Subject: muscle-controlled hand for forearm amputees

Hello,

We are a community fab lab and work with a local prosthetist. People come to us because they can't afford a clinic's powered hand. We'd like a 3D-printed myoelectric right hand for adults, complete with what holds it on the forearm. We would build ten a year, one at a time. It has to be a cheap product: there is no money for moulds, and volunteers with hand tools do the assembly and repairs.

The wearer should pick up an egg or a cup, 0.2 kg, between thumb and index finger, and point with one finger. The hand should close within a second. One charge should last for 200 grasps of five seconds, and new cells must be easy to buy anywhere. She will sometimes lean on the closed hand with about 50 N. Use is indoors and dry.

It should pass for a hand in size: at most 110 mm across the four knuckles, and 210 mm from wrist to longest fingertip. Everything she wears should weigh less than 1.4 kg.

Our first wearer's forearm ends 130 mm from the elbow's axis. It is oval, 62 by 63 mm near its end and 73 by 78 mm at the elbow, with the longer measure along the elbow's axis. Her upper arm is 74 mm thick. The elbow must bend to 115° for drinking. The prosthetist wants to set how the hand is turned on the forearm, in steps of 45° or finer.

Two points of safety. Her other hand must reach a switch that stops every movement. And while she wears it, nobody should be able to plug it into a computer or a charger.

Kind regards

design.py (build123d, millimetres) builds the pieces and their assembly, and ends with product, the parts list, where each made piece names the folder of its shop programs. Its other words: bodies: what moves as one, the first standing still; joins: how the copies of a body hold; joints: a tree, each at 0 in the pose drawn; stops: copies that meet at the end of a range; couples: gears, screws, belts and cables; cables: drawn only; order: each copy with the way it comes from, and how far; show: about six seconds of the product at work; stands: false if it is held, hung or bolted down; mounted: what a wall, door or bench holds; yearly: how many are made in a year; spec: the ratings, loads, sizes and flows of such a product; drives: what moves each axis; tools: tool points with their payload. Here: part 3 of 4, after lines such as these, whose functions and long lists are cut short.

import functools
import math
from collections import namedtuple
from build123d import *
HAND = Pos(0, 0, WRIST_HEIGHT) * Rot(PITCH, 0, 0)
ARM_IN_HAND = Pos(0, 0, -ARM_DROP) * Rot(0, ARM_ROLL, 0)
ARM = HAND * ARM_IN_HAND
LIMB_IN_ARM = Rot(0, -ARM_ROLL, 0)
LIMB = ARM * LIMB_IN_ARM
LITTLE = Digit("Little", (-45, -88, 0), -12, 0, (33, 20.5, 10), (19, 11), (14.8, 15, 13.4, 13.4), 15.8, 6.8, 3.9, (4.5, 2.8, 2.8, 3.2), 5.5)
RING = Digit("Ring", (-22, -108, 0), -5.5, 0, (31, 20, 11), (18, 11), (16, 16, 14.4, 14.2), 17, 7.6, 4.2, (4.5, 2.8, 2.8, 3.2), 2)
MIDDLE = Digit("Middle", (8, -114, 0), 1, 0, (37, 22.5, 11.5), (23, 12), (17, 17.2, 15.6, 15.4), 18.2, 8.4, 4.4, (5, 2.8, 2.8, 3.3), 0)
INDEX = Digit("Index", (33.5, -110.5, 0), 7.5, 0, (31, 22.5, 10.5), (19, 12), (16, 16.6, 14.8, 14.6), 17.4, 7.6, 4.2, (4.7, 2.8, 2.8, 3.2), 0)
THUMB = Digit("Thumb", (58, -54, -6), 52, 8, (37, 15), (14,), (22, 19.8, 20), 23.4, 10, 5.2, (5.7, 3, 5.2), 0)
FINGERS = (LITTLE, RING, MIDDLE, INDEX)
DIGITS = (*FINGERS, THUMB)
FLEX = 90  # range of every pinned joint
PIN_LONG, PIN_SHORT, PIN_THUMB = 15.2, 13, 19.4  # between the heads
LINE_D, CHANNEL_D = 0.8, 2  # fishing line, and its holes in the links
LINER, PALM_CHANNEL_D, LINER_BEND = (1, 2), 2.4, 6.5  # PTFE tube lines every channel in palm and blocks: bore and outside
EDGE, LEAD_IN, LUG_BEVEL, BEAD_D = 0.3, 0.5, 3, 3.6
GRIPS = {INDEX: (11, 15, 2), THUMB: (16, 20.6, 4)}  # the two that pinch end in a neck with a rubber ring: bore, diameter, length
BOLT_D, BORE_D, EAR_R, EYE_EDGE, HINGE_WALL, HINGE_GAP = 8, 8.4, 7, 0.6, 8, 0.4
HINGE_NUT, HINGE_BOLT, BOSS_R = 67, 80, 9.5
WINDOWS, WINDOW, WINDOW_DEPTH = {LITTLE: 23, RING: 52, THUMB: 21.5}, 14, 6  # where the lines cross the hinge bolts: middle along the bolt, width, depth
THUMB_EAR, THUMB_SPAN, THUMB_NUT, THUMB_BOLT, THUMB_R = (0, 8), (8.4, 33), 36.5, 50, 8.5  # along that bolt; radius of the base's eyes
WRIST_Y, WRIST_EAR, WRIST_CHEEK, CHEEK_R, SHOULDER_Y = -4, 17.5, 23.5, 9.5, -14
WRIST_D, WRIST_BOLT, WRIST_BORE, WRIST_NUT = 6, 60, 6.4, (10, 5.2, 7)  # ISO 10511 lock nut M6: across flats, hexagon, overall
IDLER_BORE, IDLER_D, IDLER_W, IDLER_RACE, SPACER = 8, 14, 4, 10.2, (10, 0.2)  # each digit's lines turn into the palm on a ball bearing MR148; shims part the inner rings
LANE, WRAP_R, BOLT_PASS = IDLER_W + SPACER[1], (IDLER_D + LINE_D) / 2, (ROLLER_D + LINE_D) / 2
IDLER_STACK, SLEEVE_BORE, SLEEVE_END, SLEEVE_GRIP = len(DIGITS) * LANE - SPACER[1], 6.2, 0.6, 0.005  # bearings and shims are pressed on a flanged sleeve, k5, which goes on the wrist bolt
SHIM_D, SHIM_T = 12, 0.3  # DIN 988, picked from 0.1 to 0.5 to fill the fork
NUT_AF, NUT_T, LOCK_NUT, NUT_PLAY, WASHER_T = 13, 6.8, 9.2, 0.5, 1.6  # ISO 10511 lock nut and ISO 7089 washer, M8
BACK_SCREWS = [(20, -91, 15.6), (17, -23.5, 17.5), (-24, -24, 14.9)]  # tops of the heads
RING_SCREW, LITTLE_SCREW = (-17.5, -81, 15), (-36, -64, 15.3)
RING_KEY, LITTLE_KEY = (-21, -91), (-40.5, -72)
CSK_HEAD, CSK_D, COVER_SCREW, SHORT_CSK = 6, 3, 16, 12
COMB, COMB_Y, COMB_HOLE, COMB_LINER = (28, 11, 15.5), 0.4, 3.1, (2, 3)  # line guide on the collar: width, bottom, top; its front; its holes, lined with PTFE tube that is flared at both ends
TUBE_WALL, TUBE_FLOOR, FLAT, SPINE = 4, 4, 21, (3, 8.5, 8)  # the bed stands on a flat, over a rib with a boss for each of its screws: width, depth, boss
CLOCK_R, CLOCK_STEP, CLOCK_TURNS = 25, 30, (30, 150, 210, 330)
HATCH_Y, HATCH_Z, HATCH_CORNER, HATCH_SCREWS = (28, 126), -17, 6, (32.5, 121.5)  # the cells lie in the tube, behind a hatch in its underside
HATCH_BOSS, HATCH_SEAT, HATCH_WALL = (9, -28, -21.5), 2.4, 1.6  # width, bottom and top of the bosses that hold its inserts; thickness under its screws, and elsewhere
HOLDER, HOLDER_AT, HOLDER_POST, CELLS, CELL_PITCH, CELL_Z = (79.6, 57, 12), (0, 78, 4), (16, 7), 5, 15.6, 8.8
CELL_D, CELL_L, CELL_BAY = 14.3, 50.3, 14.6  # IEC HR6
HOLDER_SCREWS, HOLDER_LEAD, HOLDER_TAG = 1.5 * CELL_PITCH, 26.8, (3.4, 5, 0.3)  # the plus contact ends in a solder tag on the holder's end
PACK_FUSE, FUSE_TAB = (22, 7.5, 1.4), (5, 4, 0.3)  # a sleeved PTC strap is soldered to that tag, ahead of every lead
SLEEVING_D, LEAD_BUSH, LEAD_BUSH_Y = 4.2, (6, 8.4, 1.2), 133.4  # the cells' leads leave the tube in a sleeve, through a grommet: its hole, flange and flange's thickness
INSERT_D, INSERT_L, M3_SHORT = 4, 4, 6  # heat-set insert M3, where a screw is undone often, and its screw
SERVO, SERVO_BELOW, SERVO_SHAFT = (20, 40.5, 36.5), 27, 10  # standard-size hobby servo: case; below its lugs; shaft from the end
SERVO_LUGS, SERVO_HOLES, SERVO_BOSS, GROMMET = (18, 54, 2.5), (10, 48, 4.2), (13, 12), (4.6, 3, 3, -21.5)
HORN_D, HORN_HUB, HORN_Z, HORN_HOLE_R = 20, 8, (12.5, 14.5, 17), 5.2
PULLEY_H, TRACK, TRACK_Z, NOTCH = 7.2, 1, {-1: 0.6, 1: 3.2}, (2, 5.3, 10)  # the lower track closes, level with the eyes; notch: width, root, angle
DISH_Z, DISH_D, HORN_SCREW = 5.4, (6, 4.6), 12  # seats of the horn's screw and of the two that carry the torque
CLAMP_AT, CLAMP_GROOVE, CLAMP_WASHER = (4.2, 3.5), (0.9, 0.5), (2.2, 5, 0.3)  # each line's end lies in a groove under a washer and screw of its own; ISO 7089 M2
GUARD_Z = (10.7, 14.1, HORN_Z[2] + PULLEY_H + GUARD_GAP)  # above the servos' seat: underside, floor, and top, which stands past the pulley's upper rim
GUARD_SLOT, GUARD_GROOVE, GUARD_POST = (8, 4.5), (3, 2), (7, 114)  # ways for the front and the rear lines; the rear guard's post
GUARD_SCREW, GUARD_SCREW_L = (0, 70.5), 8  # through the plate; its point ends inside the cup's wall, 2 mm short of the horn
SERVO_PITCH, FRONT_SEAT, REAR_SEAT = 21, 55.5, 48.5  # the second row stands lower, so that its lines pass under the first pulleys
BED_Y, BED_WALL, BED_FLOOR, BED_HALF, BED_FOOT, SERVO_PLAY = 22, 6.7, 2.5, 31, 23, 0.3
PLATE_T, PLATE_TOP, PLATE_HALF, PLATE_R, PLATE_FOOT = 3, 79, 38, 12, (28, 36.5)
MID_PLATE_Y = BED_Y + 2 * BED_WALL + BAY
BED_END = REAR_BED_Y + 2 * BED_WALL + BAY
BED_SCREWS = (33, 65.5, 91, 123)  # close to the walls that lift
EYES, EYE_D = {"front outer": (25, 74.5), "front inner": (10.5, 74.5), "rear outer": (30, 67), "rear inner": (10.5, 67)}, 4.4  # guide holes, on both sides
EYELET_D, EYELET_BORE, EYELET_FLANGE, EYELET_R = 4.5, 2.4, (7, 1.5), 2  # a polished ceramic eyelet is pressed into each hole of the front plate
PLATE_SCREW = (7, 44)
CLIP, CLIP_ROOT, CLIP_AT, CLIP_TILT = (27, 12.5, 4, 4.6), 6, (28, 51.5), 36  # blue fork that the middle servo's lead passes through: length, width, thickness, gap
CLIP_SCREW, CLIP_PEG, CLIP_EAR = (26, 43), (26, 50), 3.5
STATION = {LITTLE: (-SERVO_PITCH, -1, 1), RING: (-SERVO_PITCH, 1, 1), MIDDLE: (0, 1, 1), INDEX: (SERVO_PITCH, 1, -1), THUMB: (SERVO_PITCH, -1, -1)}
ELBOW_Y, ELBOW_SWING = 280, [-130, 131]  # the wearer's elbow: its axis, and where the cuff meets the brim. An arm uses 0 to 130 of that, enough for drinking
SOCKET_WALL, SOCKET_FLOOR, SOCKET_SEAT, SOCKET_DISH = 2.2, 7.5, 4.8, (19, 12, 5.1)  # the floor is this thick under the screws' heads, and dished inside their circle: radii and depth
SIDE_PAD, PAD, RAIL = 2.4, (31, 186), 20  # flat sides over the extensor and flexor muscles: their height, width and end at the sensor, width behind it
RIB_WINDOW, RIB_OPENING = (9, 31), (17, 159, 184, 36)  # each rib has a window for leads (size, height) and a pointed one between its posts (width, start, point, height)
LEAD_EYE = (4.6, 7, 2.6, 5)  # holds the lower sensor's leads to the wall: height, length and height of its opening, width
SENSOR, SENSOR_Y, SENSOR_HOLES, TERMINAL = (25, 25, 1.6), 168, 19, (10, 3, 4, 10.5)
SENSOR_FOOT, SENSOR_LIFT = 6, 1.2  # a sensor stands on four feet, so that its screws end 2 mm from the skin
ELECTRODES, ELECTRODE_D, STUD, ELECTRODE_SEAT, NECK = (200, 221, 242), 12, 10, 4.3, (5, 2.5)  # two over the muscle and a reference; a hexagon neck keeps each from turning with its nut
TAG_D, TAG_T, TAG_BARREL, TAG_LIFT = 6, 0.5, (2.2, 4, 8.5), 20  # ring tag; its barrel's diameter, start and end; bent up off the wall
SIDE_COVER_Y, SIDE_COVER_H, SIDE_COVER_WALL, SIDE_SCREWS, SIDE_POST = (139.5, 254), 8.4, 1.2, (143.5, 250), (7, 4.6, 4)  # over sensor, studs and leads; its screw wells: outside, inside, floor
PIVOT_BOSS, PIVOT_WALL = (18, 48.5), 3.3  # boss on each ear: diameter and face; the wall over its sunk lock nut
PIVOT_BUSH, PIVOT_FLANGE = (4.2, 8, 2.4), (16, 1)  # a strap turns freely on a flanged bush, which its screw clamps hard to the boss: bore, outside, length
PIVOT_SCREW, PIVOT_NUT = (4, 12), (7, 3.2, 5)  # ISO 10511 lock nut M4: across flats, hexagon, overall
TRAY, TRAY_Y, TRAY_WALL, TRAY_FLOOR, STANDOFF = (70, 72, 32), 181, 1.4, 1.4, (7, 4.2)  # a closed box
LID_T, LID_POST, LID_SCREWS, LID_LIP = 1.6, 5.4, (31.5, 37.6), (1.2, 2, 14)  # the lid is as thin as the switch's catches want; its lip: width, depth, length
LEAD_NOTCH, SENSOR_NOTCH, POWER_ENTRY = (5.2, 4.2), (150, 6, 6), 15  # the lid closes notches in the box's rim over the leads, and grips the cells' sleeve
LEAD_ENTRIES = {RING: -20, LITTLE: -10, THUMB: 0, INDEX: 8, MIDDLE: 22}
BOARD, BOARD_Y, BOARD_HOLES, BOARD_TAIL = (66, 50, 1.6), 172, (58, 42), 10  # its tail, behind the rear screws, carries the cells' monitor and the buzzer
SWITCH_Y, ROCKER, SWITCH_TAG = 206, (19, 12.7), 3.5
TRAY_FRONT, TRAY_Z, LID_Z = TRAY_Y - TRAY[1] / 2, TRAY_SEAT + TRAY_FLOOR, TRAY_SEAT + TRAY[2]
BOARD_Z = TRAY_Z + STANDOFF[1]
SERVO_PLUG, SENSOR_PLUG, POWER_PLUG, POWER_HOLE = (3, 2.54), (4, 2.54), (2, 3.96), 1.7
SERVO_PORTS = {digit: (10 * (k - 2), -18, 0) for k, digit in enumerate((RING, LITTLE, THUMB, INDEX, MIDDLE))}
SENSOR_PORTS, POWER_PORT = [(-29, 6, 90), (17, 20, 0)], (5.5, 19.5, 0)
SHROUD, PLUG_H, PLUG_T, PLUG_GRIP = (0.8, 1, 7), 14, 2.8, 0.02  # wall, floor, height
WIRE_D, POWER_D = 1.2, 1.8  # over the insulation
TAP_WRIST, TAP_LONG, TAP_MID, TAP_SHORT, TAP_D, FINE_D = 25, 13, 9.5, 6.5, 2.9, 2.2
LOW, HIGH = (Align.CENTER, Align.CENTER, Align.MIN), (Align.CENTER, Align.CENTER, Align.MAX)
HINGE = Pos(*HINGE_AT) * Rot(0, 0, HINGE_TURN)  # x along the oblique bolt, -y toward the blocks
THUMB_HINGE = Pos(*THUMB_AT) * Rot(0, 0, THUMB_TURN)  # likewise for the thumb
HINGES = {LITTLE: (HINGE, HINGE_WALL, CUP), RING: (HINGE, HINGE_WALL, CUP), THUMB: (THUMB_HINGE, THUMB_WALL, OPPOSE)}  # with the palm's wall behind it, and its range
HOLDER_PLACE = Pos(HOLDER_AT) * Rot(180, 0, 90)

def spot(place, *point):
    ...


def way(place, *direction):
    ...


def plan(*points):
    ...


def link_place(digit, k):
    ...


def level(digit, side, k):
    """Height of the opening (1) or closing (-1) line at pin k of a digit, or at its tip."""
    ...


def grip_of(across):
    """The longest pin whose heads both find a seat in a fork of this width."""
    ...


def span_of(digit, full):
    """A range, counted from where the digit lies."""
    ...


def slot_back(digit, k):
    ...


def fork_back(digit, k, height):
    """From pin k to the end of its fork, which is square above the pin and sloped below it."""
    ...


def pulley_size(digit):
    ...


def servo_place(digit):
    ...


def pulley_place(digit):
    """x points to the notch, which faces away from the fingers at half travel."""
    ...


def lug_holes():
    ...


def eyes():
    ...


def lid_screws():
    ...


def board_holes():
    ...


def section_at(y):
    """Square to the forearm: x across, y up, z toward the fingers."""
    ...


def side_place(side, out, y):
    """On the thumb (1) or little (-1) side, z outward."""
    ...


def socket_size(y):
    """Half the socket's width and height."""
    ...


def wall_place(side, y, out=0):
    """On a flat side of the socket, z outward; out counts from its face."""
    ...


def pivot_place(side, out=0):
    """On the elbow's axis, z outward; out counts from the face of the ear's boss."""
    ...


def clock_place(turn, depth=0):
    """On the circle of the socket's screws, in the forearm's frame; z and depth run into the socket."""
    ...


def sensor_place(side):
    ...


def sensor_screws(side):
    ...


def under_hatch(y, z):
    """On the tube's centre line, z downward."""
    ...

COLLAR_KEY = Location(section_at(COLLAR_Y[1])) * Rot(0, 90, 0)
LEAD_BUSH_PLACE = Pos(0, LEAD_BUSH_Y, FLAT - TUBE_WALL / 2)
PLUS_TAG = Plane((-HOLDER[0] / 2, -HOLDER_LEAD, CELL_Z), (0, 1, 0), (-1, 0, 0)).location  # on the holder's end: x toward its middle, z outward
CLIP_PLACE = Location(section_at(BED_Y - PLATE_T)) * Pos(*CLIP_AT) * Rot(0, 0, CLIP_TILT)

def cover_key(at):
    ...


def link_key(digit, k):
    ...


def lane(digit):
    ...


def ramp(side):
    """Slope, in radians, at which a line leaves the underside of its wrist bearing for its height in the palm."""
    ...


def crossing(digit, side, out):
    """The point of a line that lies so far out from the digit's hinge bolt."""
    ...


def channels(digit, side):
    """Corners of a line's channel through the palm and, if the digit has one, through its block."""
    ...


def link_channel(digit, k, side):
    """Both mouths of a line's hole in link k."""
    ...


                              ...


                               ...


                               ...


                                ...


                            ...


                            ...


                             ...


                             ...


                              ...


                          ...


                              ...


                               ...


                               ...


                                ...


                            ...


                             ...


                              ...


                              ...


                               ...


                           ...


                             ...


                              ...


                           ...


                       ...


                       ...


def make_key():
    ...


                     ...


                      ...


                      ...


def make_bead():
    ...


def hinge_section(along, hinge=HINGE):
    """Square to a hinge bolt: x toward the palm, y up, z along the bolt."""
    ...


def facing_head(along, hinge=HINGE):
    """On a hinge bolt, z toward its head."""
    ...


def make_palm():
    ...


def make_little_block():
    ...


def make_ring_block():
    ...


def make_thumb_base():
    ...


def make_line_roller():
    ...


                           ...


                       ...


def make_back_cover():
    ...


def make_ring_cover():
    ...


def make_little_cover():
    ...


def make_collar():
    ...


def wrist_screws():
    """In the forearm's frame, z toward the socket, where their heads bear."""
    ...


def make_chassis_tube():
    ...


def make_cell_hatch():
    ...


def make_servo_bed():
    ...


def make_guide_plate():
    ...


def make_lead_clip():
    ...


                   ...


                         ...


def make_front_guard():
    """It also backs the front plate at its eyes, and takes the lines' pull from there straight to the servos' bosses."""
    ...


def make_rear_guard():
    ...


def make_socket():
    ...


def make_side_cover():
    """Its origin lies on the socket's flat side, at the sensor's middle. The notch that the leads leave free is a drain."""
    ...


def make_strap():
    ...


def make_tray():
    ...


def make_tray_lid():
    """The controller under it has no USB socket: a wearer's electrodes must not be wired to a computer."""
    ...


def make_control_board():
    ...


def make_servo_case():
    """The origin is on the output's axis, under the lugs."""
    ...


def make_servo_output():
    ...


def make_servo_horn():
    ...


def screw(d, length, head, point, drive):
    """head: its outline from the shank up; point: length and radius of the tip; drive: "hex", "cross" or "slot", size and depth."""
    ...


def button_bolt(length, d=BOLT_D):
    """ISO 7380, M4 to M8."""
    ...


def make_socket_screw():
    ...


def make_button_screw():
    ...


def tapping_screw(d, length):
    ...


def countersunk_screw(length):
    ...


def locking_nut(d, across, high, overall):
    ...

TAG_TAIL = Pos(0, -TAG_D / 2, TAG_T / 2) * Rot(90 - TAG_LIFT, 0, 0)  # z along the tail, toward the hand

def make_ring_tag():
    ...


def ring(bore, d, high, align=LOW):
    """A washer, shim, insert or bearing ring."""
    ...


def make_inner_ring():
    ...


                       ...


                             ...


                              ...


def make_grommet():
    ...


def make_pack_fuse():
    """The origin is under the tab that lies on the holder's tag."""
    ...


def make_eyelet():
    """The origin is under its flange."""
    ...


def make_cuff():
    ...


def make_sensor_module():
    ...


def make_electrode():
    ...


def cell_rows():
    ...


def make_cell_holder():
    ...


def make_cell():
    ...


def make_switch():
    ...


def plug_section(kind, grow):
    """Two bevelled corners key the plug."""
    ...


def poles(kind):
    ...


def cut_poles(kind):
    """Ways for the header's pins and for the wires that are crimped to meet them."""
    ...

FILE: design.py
def header(kind):
    with BuildPart() as shroud:
        extrude(plug_section(kind, SHROUD[0]), SHROUD[2])
        extrude(Pos(0, 0, SHROUD[1]) * plug_section(kind, -PLUG_GRIP), SHROUD[2], mode=Mode.SUBTRACT)
        cut_poles(kind)
    return shroud.part


def plug(kind):
    with BuildPart() as housing:
        extrude(plug_section(kind, 0), PLUG_H)
        cut_poles(kind)
    return housing.part


def port_place(port):
    return Pos(port[0], BOARD_Y + port[1], BOARD_Z + BOARD[2]) * Rot(0, 0, port[2])


def on_link(digit, k):
    return HAND * link_place(digit, k)


def pin_place(digit, k):
    return on_link(digit, k) * Rot(90, 0, 0)


def pins_with(grip):
    """Joints of the ring, middle and index finger that take this pin."""
    return [(d, k) for d in FINGERS[1:] for k in range(len(d.links)) if grip_of(d.across[k]) == grip]


def bead_place(digit, side):
    last, seated = len(digit.links) - 1, math.sqrt(BEAD_D ** 2 - CHANNEL_D ** 2) / 2
    return on_link(digit, last) * Pos(digit.links[-1] + seated, 0, level(digit, side, last + 1)) * Rot(0, 90, 0)


def on_sleeve(along):
    """On the wrist bolt, z toward the thumb; along counts from the middle of the bearings."""
    return HAND * side_place(1, along, WRIST_Y)


def idler_place(digit):
    return on_sleeve(lane(digit) - IDLER_W / 2)


def on_pulley(digit, x, y, z):
    return ARM * pulley_place(digit) * Pos(x, y, HORN_Z[2] + z)


if __name__ == "__main__":
    key, bead, plate, wheel, eyelet, roller = make_key(), make_bead(), make_guide_plate(), make_pulley(), make_eyelet(), make_line_roller()
    long_pin, short_pin, thumb_pin = make_long_pin(), make_short_pin(), make_thumb_pin()
    case, output, horn = make_servo_case(), make_servo_output(), make_servo_horn()
    horn_screw = screw(3, HORN_SCREW, [(1.5, 0), (2.8, 0), (2.8, 1.1), (1.6, 2.4)], (0.4, 1.15), ("cross", 2.8, 1.4))
    long_screw, tray_screw, mid_screw, guard_screw = (tapping_screw(TAP_D, length) for length in (TAP_WRIST, TAP_LONG, TAP_MID, GUARD_SCREW_L))
    pulley_screw, fine_screw, button_screw = tapping_screw(FINE_D, TAP_MID), tapping_screw(FINE_D, TAP_SHORT), make_button_screw()
    long_csk, short_csk, socket_screw = countersunk_screw(COVER_SCREW), countersunk_screw(SHORT_CSK), make_socket_screw()
    lock_nut, small_nut = locking_nut(BOLT_D, NUT_AF, NUT_T, LOCK_NUT), locking_nut(3, 5.5, 2.4, 4)
    washer, wrist_washer = ring(BORE_D, 2 * BOLT_D, WASHER_T), ring(WRIST_BORE, 2 * WRIST_D, WASHER_T)
    shim, spacer = ring(WRIST_D + 0.1, SHIM_D, SHIM_T), ring(IDLER_BORE + 0.1, *SPACER)
    inner_ring, outer_ring, comb_liner = make_inner_ring(), ring(IDLER_RACE + 0.1, IDLER_D, IDLER_W), make_comb_liner()
    clamp_washer, insert = ring(*CLAMP_WASHER), ring(3, INSERT_D, INSERT_L, HIGH)
    strap_bush, strap_screw, strap_nut = make_strap_bush(), button_bolt(*PIVOT_SCREW[::-1]), locking_nut(PIVOT_SCREW[0], *PIVOT_NUT)
    side_cover, strap, ring_tag = make_side_cover(), make_strap(), make_ring_tag()
    module, electrode, cell = make_sensor_module(), make_electrode(), make_cell()
    servo_header, servo_plug, sensor_header, sensor_plug = header(SERVO_PLUG), plug(SERVO_PLUG), header(SENSOR_PLUG), plug(SENSOR_PLUG)
    rearward, forward, seated = Rot(-90, 0, 0), Rot(90, 0, 0), Pos(0, 0, SHROUD[1])
    assembly = Compound(children=[
        HAND * make_palm(),  # Palm-1

        HAND * make_ring_block(),  # Ring block-1
        HAND * make_little_block(),  # Little block-1
        HAND * make_thumb_base(),  # Thumb base-1
        HAND * make_back_cover(),  # Back cover-1
        HAND * make_ring_cover(),  # Ring cover-1
        HAND * make_little_cover(),  # Little cover-1
        on_link(LITTLE, 0) * make_little_first_rear(),  # Little first rear-1
        on_link(LITTLE, 0) * make_little_first_front(),  # Little first front-1
        on_link(LITTLE, 1) * make_little_second_rear(),  # Little second rear-1
        on_link(LITTLE, 1) * make_little_second_front(),  # Little second front-1
        on_link(LITTLE, 2) * make_little_end_link(),  # Little end link-1
        on_link(RING, 0) * make_ring_first_rear(),  # Ring first rear-1
        on_link(RING, 0) * make_ring_first_front(),  # Ring first front-1
        on_link(RING, 1) * make_ring_second_rear(),  # Ring second rear-1
        on_link(RING, 1) * make_ring_second_front(),  # Ring second front-1
        on_link(RING, 2) * make_ring_end_link(),  # Ring end link-1
        on_link(MIDDLE, 0) * make_middle_first_rear(),  # Middle first rear-1
        on_link(MIDDLE, 0) * make_middle_first_front(),  # Middle first front-1
        on_link(MIDDLE, 1) * make_middle_second_rear(),  # Middle second rear-1
        on_link(MIDDLE, 1) * make_middle_second_front(),  # Middle second front-1
        on_link(MIDDLE, 2) * make_middle_end_link(),  # Middle end link-1
        on_link(INDEX, 0) * make_index_first_rear(),  # Index first rear-1
        on_link(INDEX, 0) * make_index_first_front(),  # Index first front-1
        on_link(INDEX, 1) * make_index_second_rear(),  # Index second rear-1
        on_link(INDEX, 1) * make_index_second_front(),  # Index second front-1
        on_link(INDEX, 2) * make_index_end_link(),  # Index end link-1
        on_link(INDEX, 2) * make_index_grip(),  # Index grip-1
        on_link(THUMB, 0) * make_thumb_first_rear(),  # Thumb first rear-1
        on_link(THUMB, 0) * make_thumb_first_front(),  # Thumb first front-1
        on_link(THUMB, 1) * make_thumb_end_link(),  # Thumb end link-1
        on_link(THUMB, 1) * make_thumb_grip(),  # Thumb grip-1
        *[on_link(d, k) * link_key(d, k) * key for d in DIGITS for k in range(len(d.seams))],  # Key
        *[place * key for place in (HAND * cover_key(LITTLE_KEY), HAND * cover_key(RING_KEY), ARM * COLLAR_KEY)],  # Key
        *[pin_place(LITTLE, k) * short_pin for k in range(3)],  # White pin
        *[pin_place(d, k) * long_pin for d, k in pins_with(PIN_LONG)],  # Long pin
        *[pin_place(d, k) * short_pin for d, k in pins_with(PIN_SHORT)],  # Short pin
        *[pin_place(THUMB, k) * thumb_pin for k in range(2)],  # Thumb pin
        *[bead_place(d, side) * bead for d in DIGITS for side in (1, -1)],  # Crimp bead
        HAND * facing_head(-WASHER_T) * button_bolt(HINGE_BOLT),  # Hinge bolt-1
        HAND * facing_head(0) * washer,  # Washer-1
        HAND * Location(hinge_section(HINGE_NUT)) * Rot(0, 0, 30) * lock_nut,  # Lock nut-1
        HAND * facing_head(-WASHER_T, THUMB_HINGE) * button_bolt(THUMB_BOLT),  # Thumb bolt-1
        HAND * facing_head(0, THUMB_HINGE) * washer,  # Washer-2
        HAND * Location(hinge_section(THUMB_NUT, THUMB_HINGE)) * Rot(0, 0, 30) * lock_nut,  # Lock nut-2
        *[HAND * facing_head(along, HINGES[d][0]) * roller for d, along in WINDOWS.items()],  # Line roller
        HAND * palm_liner(LITTLE, 1),  # Little opening liner-1
        HAND * palm_liner(LITTLE, -1),  # Little closing liner-1
        HAND * palm_liner(RING, 1),  # Ring opening liner-1
        HAND * palm_liner(RING, -1),  # Ring closing liner-1
        HAND * palm_liner(MIDDLE, 1),  # Middle opening liner-1
        HAND * palm_liner(MIDDLE, -1),  # Middle closing liner-1
        HAND * palm_liner(INDEX, 1),  # Index opening liner-1
        HAND * palm_liner(INDEX, -1),  # Index closing liner-1
        HAND * palm_liner(THUMB, 1),  # Thumb opening liner-1
        HAND * palm_liner(THUMB, -1),  # Thumb closing liner-1
        HAND * block_liner(LITTLE, 1),  # Little opening block liner-1
        HAND * block_liner(LITTLE, -1),  # Little closing block liner-1
        HAND * block_liner(RING, 1),  # Ring opening block liner-1
        HAND * block_liner(RING, -1),  # Ring closing block liner-1
        HAND * block_liner(THUMB, 1),  # Thumb opening block liner-1
        HAND * block_liner(THUMB, -1),  # Thumb closing block liner-1
        *[HAND * Pos(lane(d), 0, 0) * comb_liner for d in DIGITS],  # Comb liner
        HAND * side_place(-1, WRIST_CHEEK + WASHER_T, WRIST_Y) * button_bolt(WRIST_BOLT, WRIST_D),  # Wrist bolt-1
        *[HAND * side_place(side, WRIST_CHEEK, WRIST_Y) * wrist_washer for side in (-1, 1)],  # Wrist washer
        on_sleeve(WRIST_CHEEK + WASHER_T) * locking_nut(WRIST_D, *WRIST_NUT),  # Wrist nut-1
        on_sleeve(IDLER_STACK / 2) * make_bearing_sleeve(),  # Bearing sleeve-1
        *[HAND * side_place(side, WRIST_EAR, WRIST_Y) * shim for side in (-1, 1)],  # Wrist shim
        *[idler_place(d) * inner_ring for d in DIGITS],  # Bearing inner ring
        *[idler_place(d) * outer_ring for d in DIGITS],  # Bearing outer ring
        *[on_sleeve(lane(d) + IDLER_W / 2) * spacer for d in FINGERS],  # Bearing shim
        *[HAND * Pos(*at) * long_csk for at in BACK_SCREWS],  # Back cover screw
        *[HAND * Pos(*at) * short_csk for at in (LITTLE_SCREW, RING_SCREW)],  # Small cover screw
        HAND * make_collar(),  # Collar-1
        ARM * make_chassis_tube(),  # Chassis tube-1
        *[ARM * place * long_screw for place in wrist_screws()],  # Collar screw
        ARM * make_cell_hatch(),  # Cell hatch-1
        *[ARM * under_hatch(y, HATCH_BOSS[1]) * insert for y in HATCH_SCREWS],  # Hatch insert
        *[ARM * under_hatch(y, HATCH_BOSS[1] - HATCH_SEAT) * button_screw for y in HATCH_SCREWS],  # Hatch screw
        ARM * make_servo_bed(),  # Servo bed-1
        *[ARM * Pos(0, y, FLAT + BED_FLOOR) * mid_screw for y in BED_SCREWS],  # Bed screw
        *[ARM * Location(section_at(y)) * plate for y in (BED_Y, MID_PLATE_Y + PLATE_T)],  # Guide plate
        *[ARM * Pos(side * PLATE_SCREW[0], y, PLATE_SCREW[1]) * turn * mid_screw for y, turn in ((BED_Y - PLATE_T, forward), (MID_PLATE_Y + PLATE_T, rearward)) for side in (-1, 1)],  # Plate screw
        *[ARM * Location(section_at(BED_Y - PLATE_T)) * Pos(*eye) * eyelet for eye in eyes()],  # Eyelet
        ARM * make_front_guard(),  # Front guard-1
        ARM * make_rear_guard(),  # Rear guard-1
        ARM * Location(section_at(BED_Y - PLATE_T)) * Pos(*GUARD_SCREW) * guard_screw,  # Front guard screw-1
        ARM * Pos(0, GUARD_POST[1], REAR_SEAT + GUARD_Z[1]) * mid_screw,  # Guard screw-1
        ARM * CLIP_PLACE * make_lead_clip(),  # Lead clip-1
        ARM * Location(section_at(BED_Y - PLATE_T - CLIP[2])) * Pos(*CLIP_SCREW) * tapping_screw(FINE_D, TAP_LONG),  # Clip screw-1
        *[ARM * servo_place(d) * case for d in DIGITS],  # Servo case
        *[ARM * pulley_place(d) * output for d in DIGITS],  # Servo output
        *[ARM * servo_place(d) * Pos(*hole, SERVO_LUGS[2]) * mid_screw for d in DIGITS for hole in lug_holes()],  # Servo screw
        *[ARM * pulley_place(d) * horn for d in DIGITS],  # Servo horn
        *[on_pulley(d, 0, 0, DISH_Z) * horn_screw for d in DIGITS],  # Horn screw
        *[on_pulley(d, 0, 0, 0) * wheel for d in (LITTLE, RING, MIDDLE)],  # Pulley
        on_pulley(INDEX, 0, 0, 0) * wheel,  # White pulley-1
        on_pulley(THUMB, 0, 0, 0) * make_thumb_pulley(),  # Thumb pulley-1
        *[on_pulley(d, 0, side * HORN_HOLE_R, DISH_Z) * pulley_screw for d in DIGITS for side in (-1, 1)],  # Pulley screw
        *[on_pulley(d, CLAMP_AT[0], side * CLAMP_AT[1], PULLEY_H) * clamp_washer for d in DIGITS for side in (-1, 1)],  # Line washer
        *[on_pulley(d, CLAMP_AT[0], side * CLAMP_AT[1], PULLEY_H + CLAMP_WASHER[2]) * fine_screw for d in DIGITS for side in (-1, 1)],  # Line screw
        LIMB * make_socket(),  # Socket-1
        *[ARM * clock_place(turn, SOCKET_SEAT) * socket_screw for turn in CLOCK_TURNS],  # Socket screw
        *[LIMB * wall_place(side, y, -ELECTRODE_SEAT) * electrode for side in (-1, 1) for y in ELECTRODES],  # Electrode
        *[LIMB * wall_place(side, y) * ring_tag for side in (-1, 1) for y in ELECTRODES],  # Ring terminal
        *[LIMB * wall_place(side, y, TAG_T) * small_nut for side in (-1, 1) for y in ELECTRODES],  # Electrode nut
        *[LIMB * sensor_place(side) * module for side in (-1, 1)],  # Muscle sensor
        *[LIMB * place * Pos(0, 0, SENSOR[2]) * fine_screw for side in (-1, 1) for place in sensor_screws(side)],  # Sensor screw
        *[LIMB * wall_place(side, SENSOR_Y) * side_cover for side in (-1, 1)],  # Side cover
        *[LIMB * wall_place(side, y, SIDE_POST[2]) * fine_screw for side in (-1, 1) for y in SIDE_SCREWS],  # Side cover screw
        *[LIMB * pivot_place(side, -PIVOT_WALL) * Rot(180, 0, 30) * strap_nut for side in (-1, 1)],  # Strap nut
        *[LIMB * pivot_place(side) * strap for side in (-1, 1)],  # Strap
        *[LIMB * pivot_place(side, PIVOT_BUSH[2]) * strap_bush for side in (-1, 1)],  # Strap bush
        *[LIMB * pivot_place(side, PIVOT_BUSH[2] + PIVOT_FLANGE[1]) * strap_screw for side in (-1, 1)],  # Strap screw
        LIMB * make_cuff(),  # Cuff-1
        LIMB * make_tray(),  # Tray-1
        LIMB * make_tray_lid(),  # Tray lid-1
        *[LIMB * Pos(x, y, LID_Z + LID_T) * fine_screw for x, y in lid_screws()],  # Lid screw
        LIMB * Pos(0, BOARD_Y, BOARD_Z) * make_control_board(),  # Control board-1
        *[LIMB * Pos(x, BOARD_Y + y, BOARD_Z + BOARD[2]) * tray_screw for x, y in board_holes()],  # Tray screw
        *[LIMB * port_place(SERVO_PORTS[d]) * servo_header for d in DIGITS],  # Servo header
        *[LIMB * port_place(SERVO_PORTS[d]) * seated * servo_plug for d in DIGITS],  # Servo plug
        *[LIMB * port_place(port) * sensor_header for port in SENSOR_PORTS],  # Sensor header
        *[LIMB * port_place(port) * seated * sensor_plug for port in SENSOR_PORTS],  # Sensor plug
        LIMB * port_place(POWER_PORT) * header(POWER_PLUG),  # Power header-1
        LIMB * port_place(POWER_PORT) * seated * plug(POWER_PLUG),  # Power plug-1
        LIMB * Pos(0, SWITCH_Y, LID_Z + LID_T) * make_switch(),  # Main switch-1
        ARM * HOLDER_PLACE * make_cell_holder(),  # Cell holder-1
        ARM * HOLDER_PLACE * PLUS_TAG * Pos(0, 0, HOLDER_TAG[2]) * make_pack_fuse(),  # Pack fuse-1
        ARM * LEAD_BUSH_PLACE * make_grommet(),  # Grommet-1
        *[ARM * HOLDER_PLACE * Pos(side * HOLDER_SCREWS, 0, 2) * short_csk for side in (-1, 1)],  # Holder screw
        *[ARM * HOLDER_PLACE * Pos(x, 0, CELL_Z - (CELL_BAY - CELL_D) / 2) * (rearward if k % 2 else forward) * Pos(0, 0, -CELL_L / 2) * cell for k, x in enumerate(cell_rows())],  # AA cell
    ])


# ================================================================ joints and drives
def take_up(digit, k):
    """Closing line drawn in by a full bend of joint k: it spans from the fork's sloped face to the end of the tongue's slot."""
    depth = digit.under[k] + (CHANNEL_D - LINE_D) / 2
    fork, slot = fork_back(digit, k, -depth), slot_back(digit, k)
    return fork + slot - math.hypot(fork - depth, slot - depth)


def hinge_take_up(digit):
    """The same for a block or the thumb base: the line spans the window, from mouth to mouth."""
    (hinge, _, full), (palm, carrier) = HINGES[digit], channels(digit, -1)
    flat, cupped = ((spot(hinge * Rot(angle, 0, 0) * hinge.inverse(), *carrier[0]) - palm[-1]).length for angle in span_of(digit, full))
    return flat - cupped


def chain(digit):
    """The digit's joints from the palm out: name, body that it moves, place, axis there, range, and the line that this range takes up."""
    low, rows = digit.name.lower(), []
    if digit in HINGES:
        hinge, _, full = HINGES[digit]
        names = ("thumb base", "thumb base") if digit == THUMB else (f"{low} palm hinge", f"{low} block")
        rows.append((*names, HAND * hinge * Pos(WINDOWS[digit], 0, 0), (1, 0, 0), full, hinge_take_up(digit)))
    links = [("knuckle", "first"), ("middle joint", "second"), ("end joint", "end")]
    for k, (joint, link) in enumerate(links[::2] if digit == THUMB else links):
        rows.append((f"{low} {joint}", f"{low} {link}", on_link(digit, k), (0, 1, 0), FLEX, take_up(digit, k)))
    return rows


def pull_r(digit):
    return pulley_size(digit).closing + LINE_D / 2


def sweep_of(digit):
    """The servo's turn from open to closed: the line that the joints take up, wound on the closing track. The rest of its 180 degrees stretches the line."""
    return round(math.degrees(sum(row[5] for row in chain(digit)) / pull_r(digit)))


def servo_joint(digit):
    return f"{digit.name.lower()} servo"


def pulley_of(digit):
    return {INDEX: "White pulley-1", THUMB: "Thumb pulley-1"}.get(digit, f"Pulley-{DIGITS.index(digit) + 1}")


def copies(piece, first, count=1):
    return [f"{piece}-{first + k}" for k in range(count)]


def pin_of(digit, k):
    if digit in (LITTLE, THUMB):
        return f"{'White' if digit == LITTLE else 'Thumb'} pin-{k + 1}"
    grip = grip_of(digit.across[k])
    return f"{'Long' if grip == PIN_LONG else 'Short'} pin-{pins_with(grip).index((digit, k)) + 1}"


def halves_of(digit, k):
    """Rear half, key and front half."""
    link = ("first", "second")[k]
    return f"{digit.name} {link} rear-1", f"Key-{2 * DIGITS.index(digit) + k + 1}", f"{digit.name} {link} front-1"


def pinned(digit):
    """Each pin and the half whose cheeks hold it."""
    return [(pin_of(digit, k), halves_of(digit, 0)[0] if k == 0 else halves_of(digit, k - 1)[2]) for k in range(len(digit.links))]


def liners_of(digit, block=False):
    """The opening and the closing line's, in the palm or in the digit's block."""
    return [f"{digit.name} {job}{' block' * block} liner-1" for job in ("opening", "closing")]


def meeting(digit):
    """For each joint from the palm out, the two pieces that meet at both ends of its range."""
    carrier = {LITTLE: ["Little block-1"], RING: ["Ring block-1"], THUMB: ["Thumb base-1"]}.get(digit, [])
    row = ["Palm-1", *carrier * 2, *(half for k in range(len(digit.seams)) for half in halves_of(digit, k)[::2]), f"{digit.name} end link-1"]
    return [row[k:k + 2] for k in range(0, len(row), 2)]


bodies = {"frame": ["Socket-1", "Chassis tube-1", "Palm-1"], "little block": ["Little block-1", "Little cover-1", "Small cover screw-1", "Key-10", *liners_of(LITTLE, True)],
          "ring block": ["Ring block-1", "Ring cover-1", "Small cover screw-2", "Key-11", *liners_of(RING, True)], "thumb base": ["Thumb base-1", *liners_of(THUMB, True)],
          "harness": ["Cuff-1", *copies("Strap", 1, 2)]}
joints, couples, stops, joins = [], [], [], []
for n, digit in enumerate(DIGITS, 1):
    low = digit.name.lower()
    bodies[f"{low} pulley"] = [f"Servo output-{n}", f"Servo horn-{n}", f"Horn screw-{n}", pulley_of(digit),
                               *(copy for piece in ("Pulley screw", "Line washer", "Line screw") for copy in copies(piece, 2 * n - 1, 2))]
    bodies[f"{low} idler"] = [f"Bearing outer ring-{n}"]
    bodies[f"{low} first"] = [*halves_of(digit, 0), pin_of(digit, 0), pin_of(digit, 1)]
    if digit != THUMB:
        bodies[f"{low} second"] = [*halves_of(digit, 1), pin_of(digit, 2)]
    bodies[f"{low} end"] = [f"{digit.name} end link-1", *copies("Crimp bead", 2 * n - 1, 2), *[f"{digit.name} grip-1"] * (digit in GRIPS)]
    joints.append({"name": servo_joint(digit), "type": "hinge", "on": "frame", "moves": f"{low} pulley", "at": spot(ARM * servo_place(digit), 0, 0, SERVO_BOSS[1]),
                   "axis": way(ARM, 0, 0, STATION[digit][2]), "range": span_of(digit, sweep_of(digit))})
    # The line that pulls turns the bearing; the slack one slips on it
    joints.append({"name": f"{low} idler", "type": "hinge", "on": "frame", "moves": f"{low} idler", "at": spot(idler_place(digit), 0, 0, IDLER_W / 2), "axis": way(HAND, 1, 0, 0)})
    parent = "frame"
    for (name, body, place, axis, full, _), pair in zip(chain(digit), meeting(digit)):
        joints.append({"name": name, "type": "hinge", "on": parent, "moves": body, "at": place.position, "axis": way(place, *axis), "range": span_of(digit, full)})
        # The lines fix only the sum of a digit's bends: each link stays where it meets the object or its stop. One ratio for each joint
        couples.append({"follows": name, "drive": servo_joint(digit), "ratio": full / sweep_of(digit), "cable": True})
        stops += [{"joint": name, "at": end, "between": pair} for end in span_of(digit, full)]
        parent = body
    for k in range(len(digit.seams)):
        rear, key, front = halves_of(digit, k)
        joins.append([rear, front, "glue"])
    joins += [[pin_copy, half, "stake"] for pin_copy, half in pinned(digit)]
    joins += [[f"{digit.name} grip-1", f"{digit.name} end link-1", "glue"]] * (digit in GRIPS)
    joins += [[f"Servo header-{n}", "Control board-1", "solder"], [f"Servo plug-{n}", f"Servo header-{n}", "press"]]
    joins.append([f"Bearing inner ring-{n}", "Bearing sleeve-1", "press"])
# The wearer's elbow: the straps turn on their bushes as the cuff follows the upper arm
joints.append({"name": "elbow", "type": "hinge", "on": "frame", "moves": "harness", "at": spot(LIMB, 0, ELBOW_Y, 0), "axis": way(LIMB, 0, 0, -1),
               "range": ELBOW_SWING, "holds_by": "hand"})
stops += [{"joint": "elbow", "at": end, "between": ["Socket-1", "Cuff-1"]} for end in ELBOW_SWING]
for kind, n in (("Sensor", 1), ("Sensor", 2), ("Power", 1)):
    joins += [[f"{kind} header-{n}", "Control board-1", "solder"], [f"{kind} plug-{n}", f"{kind} header-{n}", "press"]]
joins += [["Main switch-1", "Tray lid-1", "snap"], *[[cell_copy, "Cell holder-1", "snap"] for cell_copy in copies("AA cell", 1, CELLS)]]
joins += [*[[eyelet_copy, "Guide plate-1", "press"] for eyelet_copy in copies("Eyelet", 1, len(eyes()))], *[[strap_copy, "Cuff-1", "sew"] for strap_copy in copies("Strap", 1, 2)]]
joins += [*[[insert_copy, "Chassis tube-1", "press"] for insert_copy in copies("Hatch insert", 1, 2)], ["Pack fuse-1", "Cell holder-1", "solder"]]


# ================================================================ lines and wires
WIRE_BEND, SLEEVE_BEND, SIDE_RUN, LEAD_TURN, LEAD_CLEFT, OVERHEAD = 9, 11, 37.5, 13, 140, LID_Z - 2.5
LOOP_BEFORE_CLIP, LOOP_AFTER_CLIP = [(31, 9, 32), (45, 5, 18), (50, 5, 44)], [(38, 38, 79), (41, 75, 58), (42, 120, 60)]  # the middle servo's lead hangs out on the thumb side
PLUG_TOP = BOARD_Z + BOARD[2] + SHROUD[1] + PLUG_H
TAILS = {LITTLE: ((-24, -34), (8, -44)), RING: ((-8, -34), (-44, -8)), MIDDLE: ((-26, -30), (22, -40)), INDEX: ((-44, -38), (-54, -32)), THUMB: ((40, -6), (36, -2))}  # untrimmed ends


def bent(corners, radius):
    """Points and directions along straight runs between corners (body, point), rounded by the radius."""
    bodies_, points = [c[0] for c in corners], [c[1] for c in corners]
    runs = [b - a for a, b in zip(points, points[1:])]
    wanted = [0, *(radius * math.tan(math.radians(a.get_angle(b)) / 2) for a, b in zip(runs, runs[1:])), 0]
    room = [min(1, 0.95 * run.length / max(a + b, 0.01)) for run, a, b in zip(runs, wanted, wanted[1:])]
    out = [[bodies_[0], points[0], runs[0].normalized()]]
    for k in range(1, len(runs)):
        trim, before, after = wanted[k] * min(room[k - 1], room[k]), runs[k - 1].normalized(), runs[k].normalized()
        turn = before.get_angle(after)
        crown = [[bodies_[k], points[k] + (after - before).normalized() * trim * math.tan(math.radians(turn / 4)), (before + after).normalized()]] if turn > 100 else []
        out += [[bodies_[k], points[k] - before * trim, before], *crown, [bodies_[k], points[k] + after * trim, after]] if trim > 0.2 else [[bodies_[k], points[k], after]]
    return out + [[bodies_[-1], points[-1], runs[-1].normalized()]]


def through_hand(digit, side):
    """Palm and block or thumb base, each with the corners of its channel."""
    return [[(body, spot(HAND, *p)) for p in corners] for body, corners in zip(("frame", chain(digit)[0][1]), channels(digit, side))]


def to_wrist(digit, side):
    """From the pulley's notch, through an eyelet and the comb, and round the wrist bearing. Wherever the line turns, it lies on something round."""
    (across, row, turn), size, shaft = STATION[digit], pulley_size(digit), servo_place(digit).position
    radius, track = (size.opening if side > 0 else size.closing) + LINE_D / 2, ARM * Pos(shaft) * Pos(0, 0, HORN_Z[2] + TRACK_Z[side] + TRACK / 2)
    leaves, on_bearing = -side * turn * radius, lane(digit) - side * turn * (LINE_D / 2 + 0.1)
    eye_x, eye_z = EYES[("front" if row > 0 else "rear") + (" outer" if abs(across + leaves) > SERVO_PITCH else " inner")]
    eye, comb = Vector(math.copysign(eye_x, across + leaves), BED_Y, eye_z), Vector(on_bearing, WRIST_Y + WRAP_R, COMB[2])
    pull = spot(ARM_IN_HAND.inverse(), *comb) - eye
    eye += Vector(pull.X, 0, pull.Z).normalized() * (EYELET_BORE - LINE_D) / 2
    to_eye = Vector(eye.X - shaft.X, eye.Y - shaft.Y)
    tangent = (to_eye.normalized() * radius).rotate(Axis.Z, math.copysign(math.degrees(math.acos(radius / to_eye.length)), leaves))
    rim = tangent + (to_eye - tangent).normalized() * math.sqrt(size.rim ** 2 - radius ** 2)
    wound, points = 90 + Vector(0, 1).get_angle(tangent), []
    for angle in (NOTCH[2], 50, 90, 135, wound) if side > 0 else (NOTCH[2],):  # open, the opening line is wound on and the closing line paid out
        at = track * Rot(0, 0, 90 - turn * (90 - angle))
        points.append([f"{digit.name.lower()} pulley", spot(at, radius, 0, 0), way(at, 0, side * turn, 0)])
    corner = eye - Vector(0, PLATE_T + EYELET_FLANGE[1] + 0.05)
    taut = [spot(track, *rim), spot(ARM, *eye), spot(ARM, *corner), spot(HAND, *comb), spot(HAND, comb.X, comb.Y, 0)]
    points += bent([("frame", p) for p in taut], EYELET_R + LINE_D / 2 + 0.05)
    for angle in (45, 90, 90 + math.degrees(ramp(side))):
        at = HAND * Pos(on_bearing, WRIST_Y, 0) * Rot(-angle, 0, 0)
        points.append(["frame", spot(at, 0, WRAP_R, 0), way(at, 0, 0, -1)])
    return points


def tendon(digit, side):
    """On through the liners and the links to the bead, which is crimped on against a knot."""
    points = to_wrist(digit, side)
    for n, corners in enumerate(through_hand(digit, side)):
        if n and side > 0:  # over the roller
            points.append(["frame", spot(HAND, *crossing(digit, side, 0)), points[-1][2]])
        points += bent(corners, LINER_BEND)
    for k, (_, body, place, *_) in enumerate(chain(digit)[-len(digit.links):]):
        start, end = link_channel(digit, k, side)
        lying = Vector(0, 0, (LINE_D - CHANNEL_D) / 2 * (side < 0))  # the closing line lies against the outer wall of its hole
        ends = start + lying, end + lying * (k + 1 < len(digit.links))
        points += [[body, spot(place, *p), way(place, *(ends[1] - ends[0]).normalized())] for p in ends]
    reach, bead_end = Vector(*TAILS[digit][side < 0]), spot(bead_place(digit, side), 0, 0, BEAD_D / 2)
    points.append([body, bead_end, way(place, 1, 0, 0)])
    points.append([body, Vector(bead_end.X, bead_end.Y, 2 * LINE_D) + reach, (reach.normalized() + Vector(math.copysign(0.5, reach.X), 0, 0)).normalized()])
    return {"d": LINE_D, "finish": "#cdd5de plastic", "through": points}


def wire(d, finish, corners, radius=WIRE_BEND):
    return {"d": d, "finish": finish, "through": bent([("frame", spot(LIMB, *p)) for p in corners], radius)}


def from_arm(*points):
    """Points of the forearm's frame in the socket's."""
    return [spot(LIMB_IN_ARM.inverse(), *p) for p in points]


def into_plug(port, kind, pole, high):
    """Down from that height into one pole of a plug."""
    at = spot(port_place(port), poles(kind)[pole], 0, SHROUD[2])
    return [(at.X, at.Y, high), (at.X, at.Y, PLUG_TOP + 0.5), at]


def header_pins():
    ports = [*((port, SERVO_PLUG) for port in SERVO_PORTS.values()), *((port, SENSOR_PLUG) for port in SENSOR_PORTS), (POWER_PORT, POWER_PLUG)]
    return [wire(kind[1] / 4, "brass", [spot(port_place(port), x, 0, z) for z in (0, SHROUD[2])]) for port, kind in ports for x in poles(kind)]


def servo_lead(digit):
    """Minus, plus and pulse side by side, from the servo's grommet through its notch in the tray to its plug."""
    (across, row, _), port = STATION[digit], SERVO_PORTS[digit]
    start = spot(servo_place(digit), 0, -SERVO_SHAFT - GROMMET[1], GROMMET[3])
    side, rise, notch = math.copysign(SIDE_RUN, across), BED_END + 2, Vector(LEAD_ENTRIES[digit], TRAY_FRONT, OVERHEAD)
    climb = [(notch.X, LEAD_CLEFT, OVERHEAD - 12), (notch.X, LEAD_CLEFT, OVERHEAD), notch + Vector(0, TRAY_WALL)]
    if row < 0:
        ends, middle = [start, (across, rise, start.Z), (across, rise, REAR_SEAT + 2)], []
    elif across:
        ends, middle = [start, (across, LEAD_TURN, start.Z)], [(side, LEAD_TURN, start.Z + 2), (side, rise - 14, start.Z + 8), (side, LEAD_CLEFT - 2, REAR_SEAT + 6)]
    else:
        fork = spot(CLIP_PLACE, CLIP[0] - CLIP_ROOT - 5, 0, 0)
        ends = [start, (0, LEAD_TURN, start.Z)]
        middle = [*LOOP_BEFORE_CLIP, (fork.X, fork.Y - 11, fork.Z), (fork.X, fork.Y + 8, fork.Z), *LOOP_AFTER_CLIP, (side + 3, LEAD_CLEFT, REAR_SEAT + 14)]
    beside, bundled = Vector(WIRE_D + 0.1, 0, 0), Vector(-0.9, 0.9, 0.9) if side > 0 else Vector(0.9, 0.9, -0.9)
    runs = [(from_arm(*ends), beside), (from_arm(*middle), bundled), (climb, beside)]
    return [wire(WIRE_D, finish, [*(Vector(p) + step * (k - 1) for corners, step in runs for p in corners), *into_plug(port, SERVO_PLUG, k, OVERHEAD)])
            for k, finish in enumerate(("black rubber", "red rubber", "white rubber"))]

def sensor_leads(side):
    """Supply and signal leave the side cover for a notch of the tray: the upper sensor's through a rib, the lower one's round the socket. The electrodes' leads lie under the cover."""
    reach, port, leads = TERMINAL[3] + TERMINAL[1] / 2, SENSOR_PORTS[side < 0], []
    on_wall = lambda y, across: spot(wall_place(side, y, SENSOR_LIFT + SENSOR[2] + TERMINAL[2] / 2), across, 0, 0)
    wide, outside = socket_size(SENSOR_NOTCH[0])[0] + LEAD_EYE[2] / 2, -side * (TRAY[0] / 2 + 4)
    if side > 0:
        run = [(-BOARD_HOLES[0] / 2 + 5, RIB_WINDOW[1]), (outside, RIB_WINDOW[1])]
    else:
        run = [*[Vector(wide + lift, 0).rotate(Axis.Z, turn) for turn, lift in ((-45, 2.5), (-18, 1.2), (-6, 0), (6, 0))], (outside, RIB_WINDOW[1])]
    for k, finish in enumerate(("red rubber", "black rubber", "white rubber", "blue rubber")):
        across, step = poles(SENSOR_PLUG)[k], (WIRE_D + 0.1) * (1.5 - k)
        y, high = SENSOR_NOTCH[0] + step, LID_Z - SENSOR_NOTCH[2] / 2 - step
        out = on_wall(y, -PAD[0] / 2 - 4)
        rising = [(x, out.Y, z) for x, z in (*plan(*run), (outside, high), (-side * (TRAY[0] / 2 - 7), high))]
        leads.append(wire(WIRE_D, finish, [on_wall(SENSOR_Y - reach, across), on_wall(y, across), out, *rising, *into_plug(port, SENSOR_PLUG, k, high)]))
    for at, past, finish in zip(ELECTRODES, (0, 6, -6), ("red rubber", "blue rubber", "black rubber")):
        barrel = [spot(wall_place(side, at) * TAG_TAIL, 0, 0.6, TAG_BARREL[2] - TAG_D / 2 + 0.5 + ahead) for ahead in (0, 3)]
        beside = [on_wall(at - 19, past), on_wall(SENSOR_Y + reach + 12, past)] if past else []
        leads.append(wire(WIRE_D, finish, [*barrel, *beside, on_wall(SENSOR_Y + reach + 4, past / 2), on_wall(SENSOR_Y + reach, past / 2)]))
    return leads


def power_leads():
    """Plus goes from the holder's tag through the pack's fuse and the switch. Both leads lie in one sleeve from inside the chassis to inside the tray."""
    tags, high, holder_end = LID_Z + LID_T - 14.5, LID_Z - SLEEVING_D / 2, HOLDER_AT[1] + HOLDER[0] / 2
    contacts = [spot(HOLDER_PLACE, end * cell_rows()[-1], end * HOLDER_LEAD, CELL_Z) for end in (1, -1)]
    fused = spot(HOLDER_PLACE * PLUS_TAG, PACK_FUSE[0] + 1.5 * FUSE_TAB[0] - HOLDER_TAG[0] / 2, 0, HOLDER_TAG[2] + FUSE_TAB[2])
    starts = [[contacts[0], (contacts[0].X, holder_end + 7, contacts[0].Z)], [fused, (fused.X, holder_end + 7, fused.Z)]]
    sleeve = [*from_arm((0, LEAD_BUSH_Y, FLAT - 9), (0, LEAD_BUSH_Y, REAR_SEAT)), Vector(POWER_ENTRY, LEAD_BUSH_Y, high), Vector(POWER_ENTRY, BOARD_Y - 10, high)]
    minus, plus = ([*from_arm(*start, (x, LEAD_BUSH_Y, start[0].Z)), *(p + Vector(x, 0, 0) for p in sleeve)] for start, x in zip(starts, (-POWER_D / 2, POWER_D / 2)))
    return [wire(POWER_D, "red rubber", from_arm(contacts[1], (contacts[1].X, holder_end, contacts[1].Z))), wire(SLEEVING_D, "black rubber", sleeve, SLEEVE_BEND),
            wire(POWER_D, "red rubber", [*plus, (12, BOARD_Y + 8, high), (12, SWITCH_Y - 11, tags), (12, SWITCH_Y, tags), (SWITCH_TAG + 0.4, SWITCH_Y, tags)], SLEEVE_BEND),
            wire(POWER_D, "red rubber", [(-SWITCH_TAG - 0.4, SWITCH_Y, tags), (-21, SWITCH_Y, tags), (-21, SWITCH_Y - 11, high), *into_plug(POWER_PORT, POWER_PLUG, 0, high)]),
            wire(POWER_D, "black rubber", [*minus, *into_plug(POWER_PORT, POWER_PLUG, 1, high)], SLEEVE_BEND)]


# ================================================================ order of assembly
def put(names, place, direction, travel):
    return {"put": [names] if isinstance(names, str) else list(names), "from": way(place, *direction), "travel": travel}


def wall_on(side):
    return LIMB * wall_place(side, SENSOR_Y)


def threaded(names):
    """A liner is flared at one end and pushed into its channel up to that flare, in palm and blocks from the finger end; then its other end is cut and flared."""
    return [{"put": [name], "in_place": "threaded"} for name in names]


def digit_groups(digit):
    """The halves are bonded over their keys, and the links pinned together."""
    low, steps, last = digit.name.lower(), [], len(digit.links) - 1
    for k in range(last):
        rear, key, front = halves_of(digit, k)
        bond = [{"put": [rear]}, put(key, on_link(digit, k), (1, 0, 0), 8), put(front, on_link(digit, k), (1, 0, 0), 8)]
        steps += [{"group": f"{low} second link", "steps": bond}, put(f"@{low} second link", on_link(digit, k), (1, 0, 0), 20)] if k else bond
    steps.append(put(f"{digit.name} end link-1", on_link(digit, last), (1, 0, 0), 22))
    steps += [put(f"{digit.name} grip-1", on_link(digit, last), (1, 0, 0), 8)] * (digit in GRIPS)
    steps += [put(pin_of(digit, k), on_link(digit, k), (0, 1, 0), 24) for k in range(1, last + 1)]
    return [{"group": f"{low} digit", "steps": steps}, put(f"@{low} digit", on_link(digit, 0), (1, 0, 0), 22), put(pin_of(digit, 0), on_link(digit, 0), (0, -1 if digit == MIDDLE else 1, 0), 24)]


UP, DOWN, AHEAD, BEHIND = (0, 0, 1), (0, 0, -1), (0, -1, 0), (0, 1, 0)
idler_steps = [{"put": ["Bearing sleeve-1"]}]
for n in range(len(DIGITS), 0, -1):
    idler_steps += [put(f"Bearing shim-{n}", HAND, (-1, 0, 0), 25)] * (n < len(DIGITS)) + [put([f"Bearing inner ring-{n}", f"Bearing outer ring-{n}"], HAND, (-1, 0, 0), 25)]
hand_steps = [
    {"put": ["Palm-1"]}, *[step for d in DIGITS for step in threaded(liners_of(d))], put(copies("Lock nut", 1, 2), HAND, UP, 20), *digit_groups(MIDDLE), *digit_groups(INDEX),
    {"group": "thumb", "steps": [{"put": ["Thumb base-1"]}, *threaded(liners_of(THUMB, True)), *digit_groups(THUMB)]}, put("@thumb", HAND * THUMB_HINGE, AHEAD, 30), put("Line roller-3", HAND, UP, 20),
    put("Washer-2", HAND * THUMB_HINGE, (-1, 0, 0), 10), put("Thumb bolt-1", HAND * THUMB_HINGE, (-1, 0, 0), THUMB_BOLT + 5),
    {"group": "ring finger", "steps": [{"put": ["Ring block-1"]}, *threaded(liners_of(RING, True)), *digit_groups(RING)]}, put("@ring finger", HAND, UP, 30),
    {"group": "little finger", "steps": [{"put": ["Little block-1"]}, *threaded(liners_of(LITTLE, True)), *digit_groups(LITTLE)]}, put("@little finger", HAND * HINGE, AHEAD, 40), put(copies("Line roller", 1, 2), HAND, UP, 20),
    put("Washer-1", HAND * HINGE, (-1, 0, 0), 10), put("Hinge bolt-1", HAND * HINGE, (-1, 0, 0), HINGE_BOLT + 5),
    {"group": "collar", "steps": [{"put": ["Collar-1"]}, *threaded(copies("Comb liner", 1, len(DIGITS)))]}, put("@collar", HAND, BEHIND, 30), put(copies("Wrist shim", 1, 2), HAND, UP, 20),
    {"group": "idlers", "steps": idler_steps}, put("@idlers", HAND, DOWN, 25),
    put("Wrist washer-1", HAND, (-1, 0, 0), 15), put("Wrist bolt-1", HAND, (-1, 0, 0), WRIST_BOLT + 5), put("Wrist washer-2", HAND, (1, 0, 0), 15), put("Wrist nut-1", HAND, (1, 0, 0), 15),
]
socket_steps = [
    {"put": ["Socket-1"]},
    *[step for n, side in enumerate((-1, 1)) for step in (
        put(copies("Electrode", 3 * n + 1, 3), wall_on(side), DOWN, 30), put(copies("Ring terminal", 3 * n + 1, 3), wall_on(side), UP, 12), put(copies("Electrode nut", 3 * n + 1, 3), wall_on(side), UP, 12),
        put(f"Muscle sensor-{n + 1}", wall_on(side), UP, 10), put(copies("Sensor screw", 2 * n + 1, 2), wall_on(side), UP, 12),
        put(f"Side cover-{n + 1}", wall_on(side), UP, 12), put(copies("Side cover screw", 2 * n + 1, 2), wall_on(side), UP, 15))],
    put("Tray-1", LIMB, UP, 10),
    {"group": "board", "steps": [{"put": ["Control board-1"]}, put([*copies("Servo header", 1, 5), *copies("Sensor header", 1, 2), "Power header-1"], LIMB, UP, 10)]},
    put("@board", LIMB, UP, 35), put(copies("Tray screw", 1, 4), LIMB, UP, 45),
]
order = [
    {"put": ["Chassis tube-1"]}, put(copies("Hatch insert", 1, 2), ARM, DOWN, 12), put("Grommet-1", ARM, UP, 10),
    put("Servo bed-1", ARM, UP, 20), put(copies("Bed screw", 1, 4), ARM, UP, 50),
    {"group": "front plate", "steps": [{"put": ["Guide plate-1"]}, put(copies("Eyelet", 1, len(eyes())), ARM, AHEAD, 8)]}, put("@front plate", ARM, UP, 30), put("Guide plate-2", ARM, UP, 30),
    put(copies("Plate screw", 1, 2), ARM, AHEAD, 15), put(copies("Plate screw", 3, 2), ARM, BEHIND, 15), put("Lead clip-1", ARM, AHEAD, 10), put("Clip screw-1", ARM, AHEAD, 20),
    *[put([f"Servo case-{n}", f"Servo output-{n}"], ARM, UP, 60) for n in range(1, 6)], put(copies("Servo screw", 1, 20), ARM, UP, 35),
    put(["Front guard-1", "Rear guard-1"], ARM, UP, 25), put("Front guard screw-1", ARM, AHEAD, 15), put("Guard screw-1", ARM, UP, 20),
    put(copies("Servo horn", 1, 5), ARM, UP, 15), put([pulley_of(d) for d in DIGITS], ARM, UP, 15), put(copies("Horn screw", 1, 5), ARM, UP, 15), put(copies("Pulley screw", 1, 10), ARM, UP, 15),
    {"group": "hand", "steps": hand_steps}, put("Key-12", ARM, AHEAD, 10), put("@hand", HAND, AHEAD, 30), put(copies("Collar screw", 1, 4), ARM, BEHIND, 150),
    *[put(copies("Crimp bead", 2 * n + 1, 2), on_link(d, len(d.links) - 1), (1, 0, 0), 10) for n, d in enumerate(DIGITS)],
    put(copies("Line washer", 1, 10), ARM, UP, 10), put(copies("Line screw", 1, 10), ARM, UP, 15),
    put(copies("Key", 10, 2), HAND, UP, 10), put("Ring cover-1", HAND, UP, 15), put("Little cover-1", HAND, UP, 15), put("Back cover-1", HAND, UP, 15),
    put([*copies("Back cover screw", 1, 3), *copies("Small cover screw", 1, 2)], HAND, UP, 20),
    {"group": "holder", "steps": [{"put": ["Cell holder-1"]}, put("Pack fuse-1", ARM, BEHIND, 10)]}, put("@holder", ARM, BEHIND, 110), put(copies("Holder screw", 1, 2), ARM, DOWN, 55),
    {"group": "socket", "steps": socket_steps}, put("@socket", ARM, BEHIND, 20), put(copies("Socket screw", 1, len(CLOCK_TURNS)), ARM, BEHIND, 165),
    put([*copies("Servo plug", 1, 5), *copies("Sensor plug", 1, 2), "Power plug-1"], LIMB, UP, 30),
    {"group": "lid", "steps": [{"put": ["Tray lid-1"]}, put("Main switch-1", LIMB, UP, 22)]}, put("@lid", LIMB, UP, 22), put(copies("Lid screw", 1, 4), LIMB, UP, 12),
    {"group": "harness", "steps": [{"put": ["Cuff-1"]}, put("Strap-1", LIMB, DOWN, 10), put("Strap-2", LIMB, UP, 10)]}, put("@harness", LIMB, BEHIND, 40),
    *[put(f"Strap {piece}-{n}", LIMB * pivot_place(side), direction, 15) for n, side in enumerate((-1, 1), 1) for piece, direction in (("nut", DOWN), ("bush", UP), ("screw", UP))],
    put(copies("AA cell", 1, CELLS), ARM, DOWN, 45), put("Cell hatch-1", ARM, DOWN, 20), put(copies("Hatch screw", 1, 2), ARM, DOWN, 15),
]


# ================================================================ product
def abs_piece(name, finish, folder=None, **more):
    return {name: {"folder": folder or name.lower().replace(" ", "_"), "material": "ABS", "finish": finish, **more}}


def ptfe_tube(size):
    return {"bought": "PTFE tube {} x {}, cut to length and flared".format(*size), "finish": "#c9ccce plastic", "material": "PTFE", "flexible": True}


def closing(**share):
    return {servo_joint(d): round(share.get(d.name.lower(), 0) * span_of(d, sweep_of(d))[1]) for d in DIGITS}


BLACK, RED, WHITE, YELLOW, GREY, PALE = (f"{colour} plastic" for colour in ("#17181a", "#e0201c", "#ecebe2", "#e8c21e", "#45454b", "#dfd4bb"))
COLOUR = {LITTLE: WHITE, RING: BLACK, MIDDLE: RED, INDEX: RED, THUMB: YELLOW}
SERVO_UNIT = "standard-size high-torque hobby servo, 180 degrees, metal gears 350:1, 4.8 to 7.2 V, 1.8 N m and 2 A at stall on 6 V"
IDLER_UNIT = f"ball bearing MR148ZZ, {IDLER_BORE} x {IDLER_D} x {IDLER_W}"
made = [
    *[abs_piece(name, BLACK) for name in ("Palm", "Ring block", "Little block", "Back cover", "Ring cover", "Little cover", "Collar", "Chassis tube", "Cell hatch",
                                          "Servo bed", "Front guard", "Rear guard", "Side cover", "Tray", "Tray lid", "Key")],
    *[abs_piece(copy[:-2], COLOUR[d]) for d in DIGITS for copy in (*[h for k in range(len(d.seams)) for h in halves_of(d, k)[::2]], f"{d.name} end link-1")],
    abs_piece("Thumb base", YELLOW), *[abs_piece(name, YELLOW, set=True) for name in ("Long pin", "Short pin", "Thumb pin")], abs_piece("White pin", WHITE, "short_pin", set=True),
    abs_piece("Pulley", GREY), abs_piece("Thumb pulley", GREY), abs_piece("White pulley", WHITE, "pulley"), abs_piece("Lead clip", "#2f86c4 plastic"), abs_piece("Socket", PALE),
]
product = {
    "name": "Printed myoelectric hand prosthesis",
    "yearly": 10,  # built one at a time in fab labs
    "pieces": {
        **{name: entry for piece in made for name, entry in piece.items()},
        "Guide plate": {"folder": "guide_plate", "material": "acetal (POM)", "finish": BLACK},
        "Line roller": {"folder": "line_roller", "material": "acetal (POM)", "finish": BLACK},
        "Bearing sleeve": {"folder": "bearing_sleeve", "material": "aluminium 6061-T6", "finish": "aluminium"},
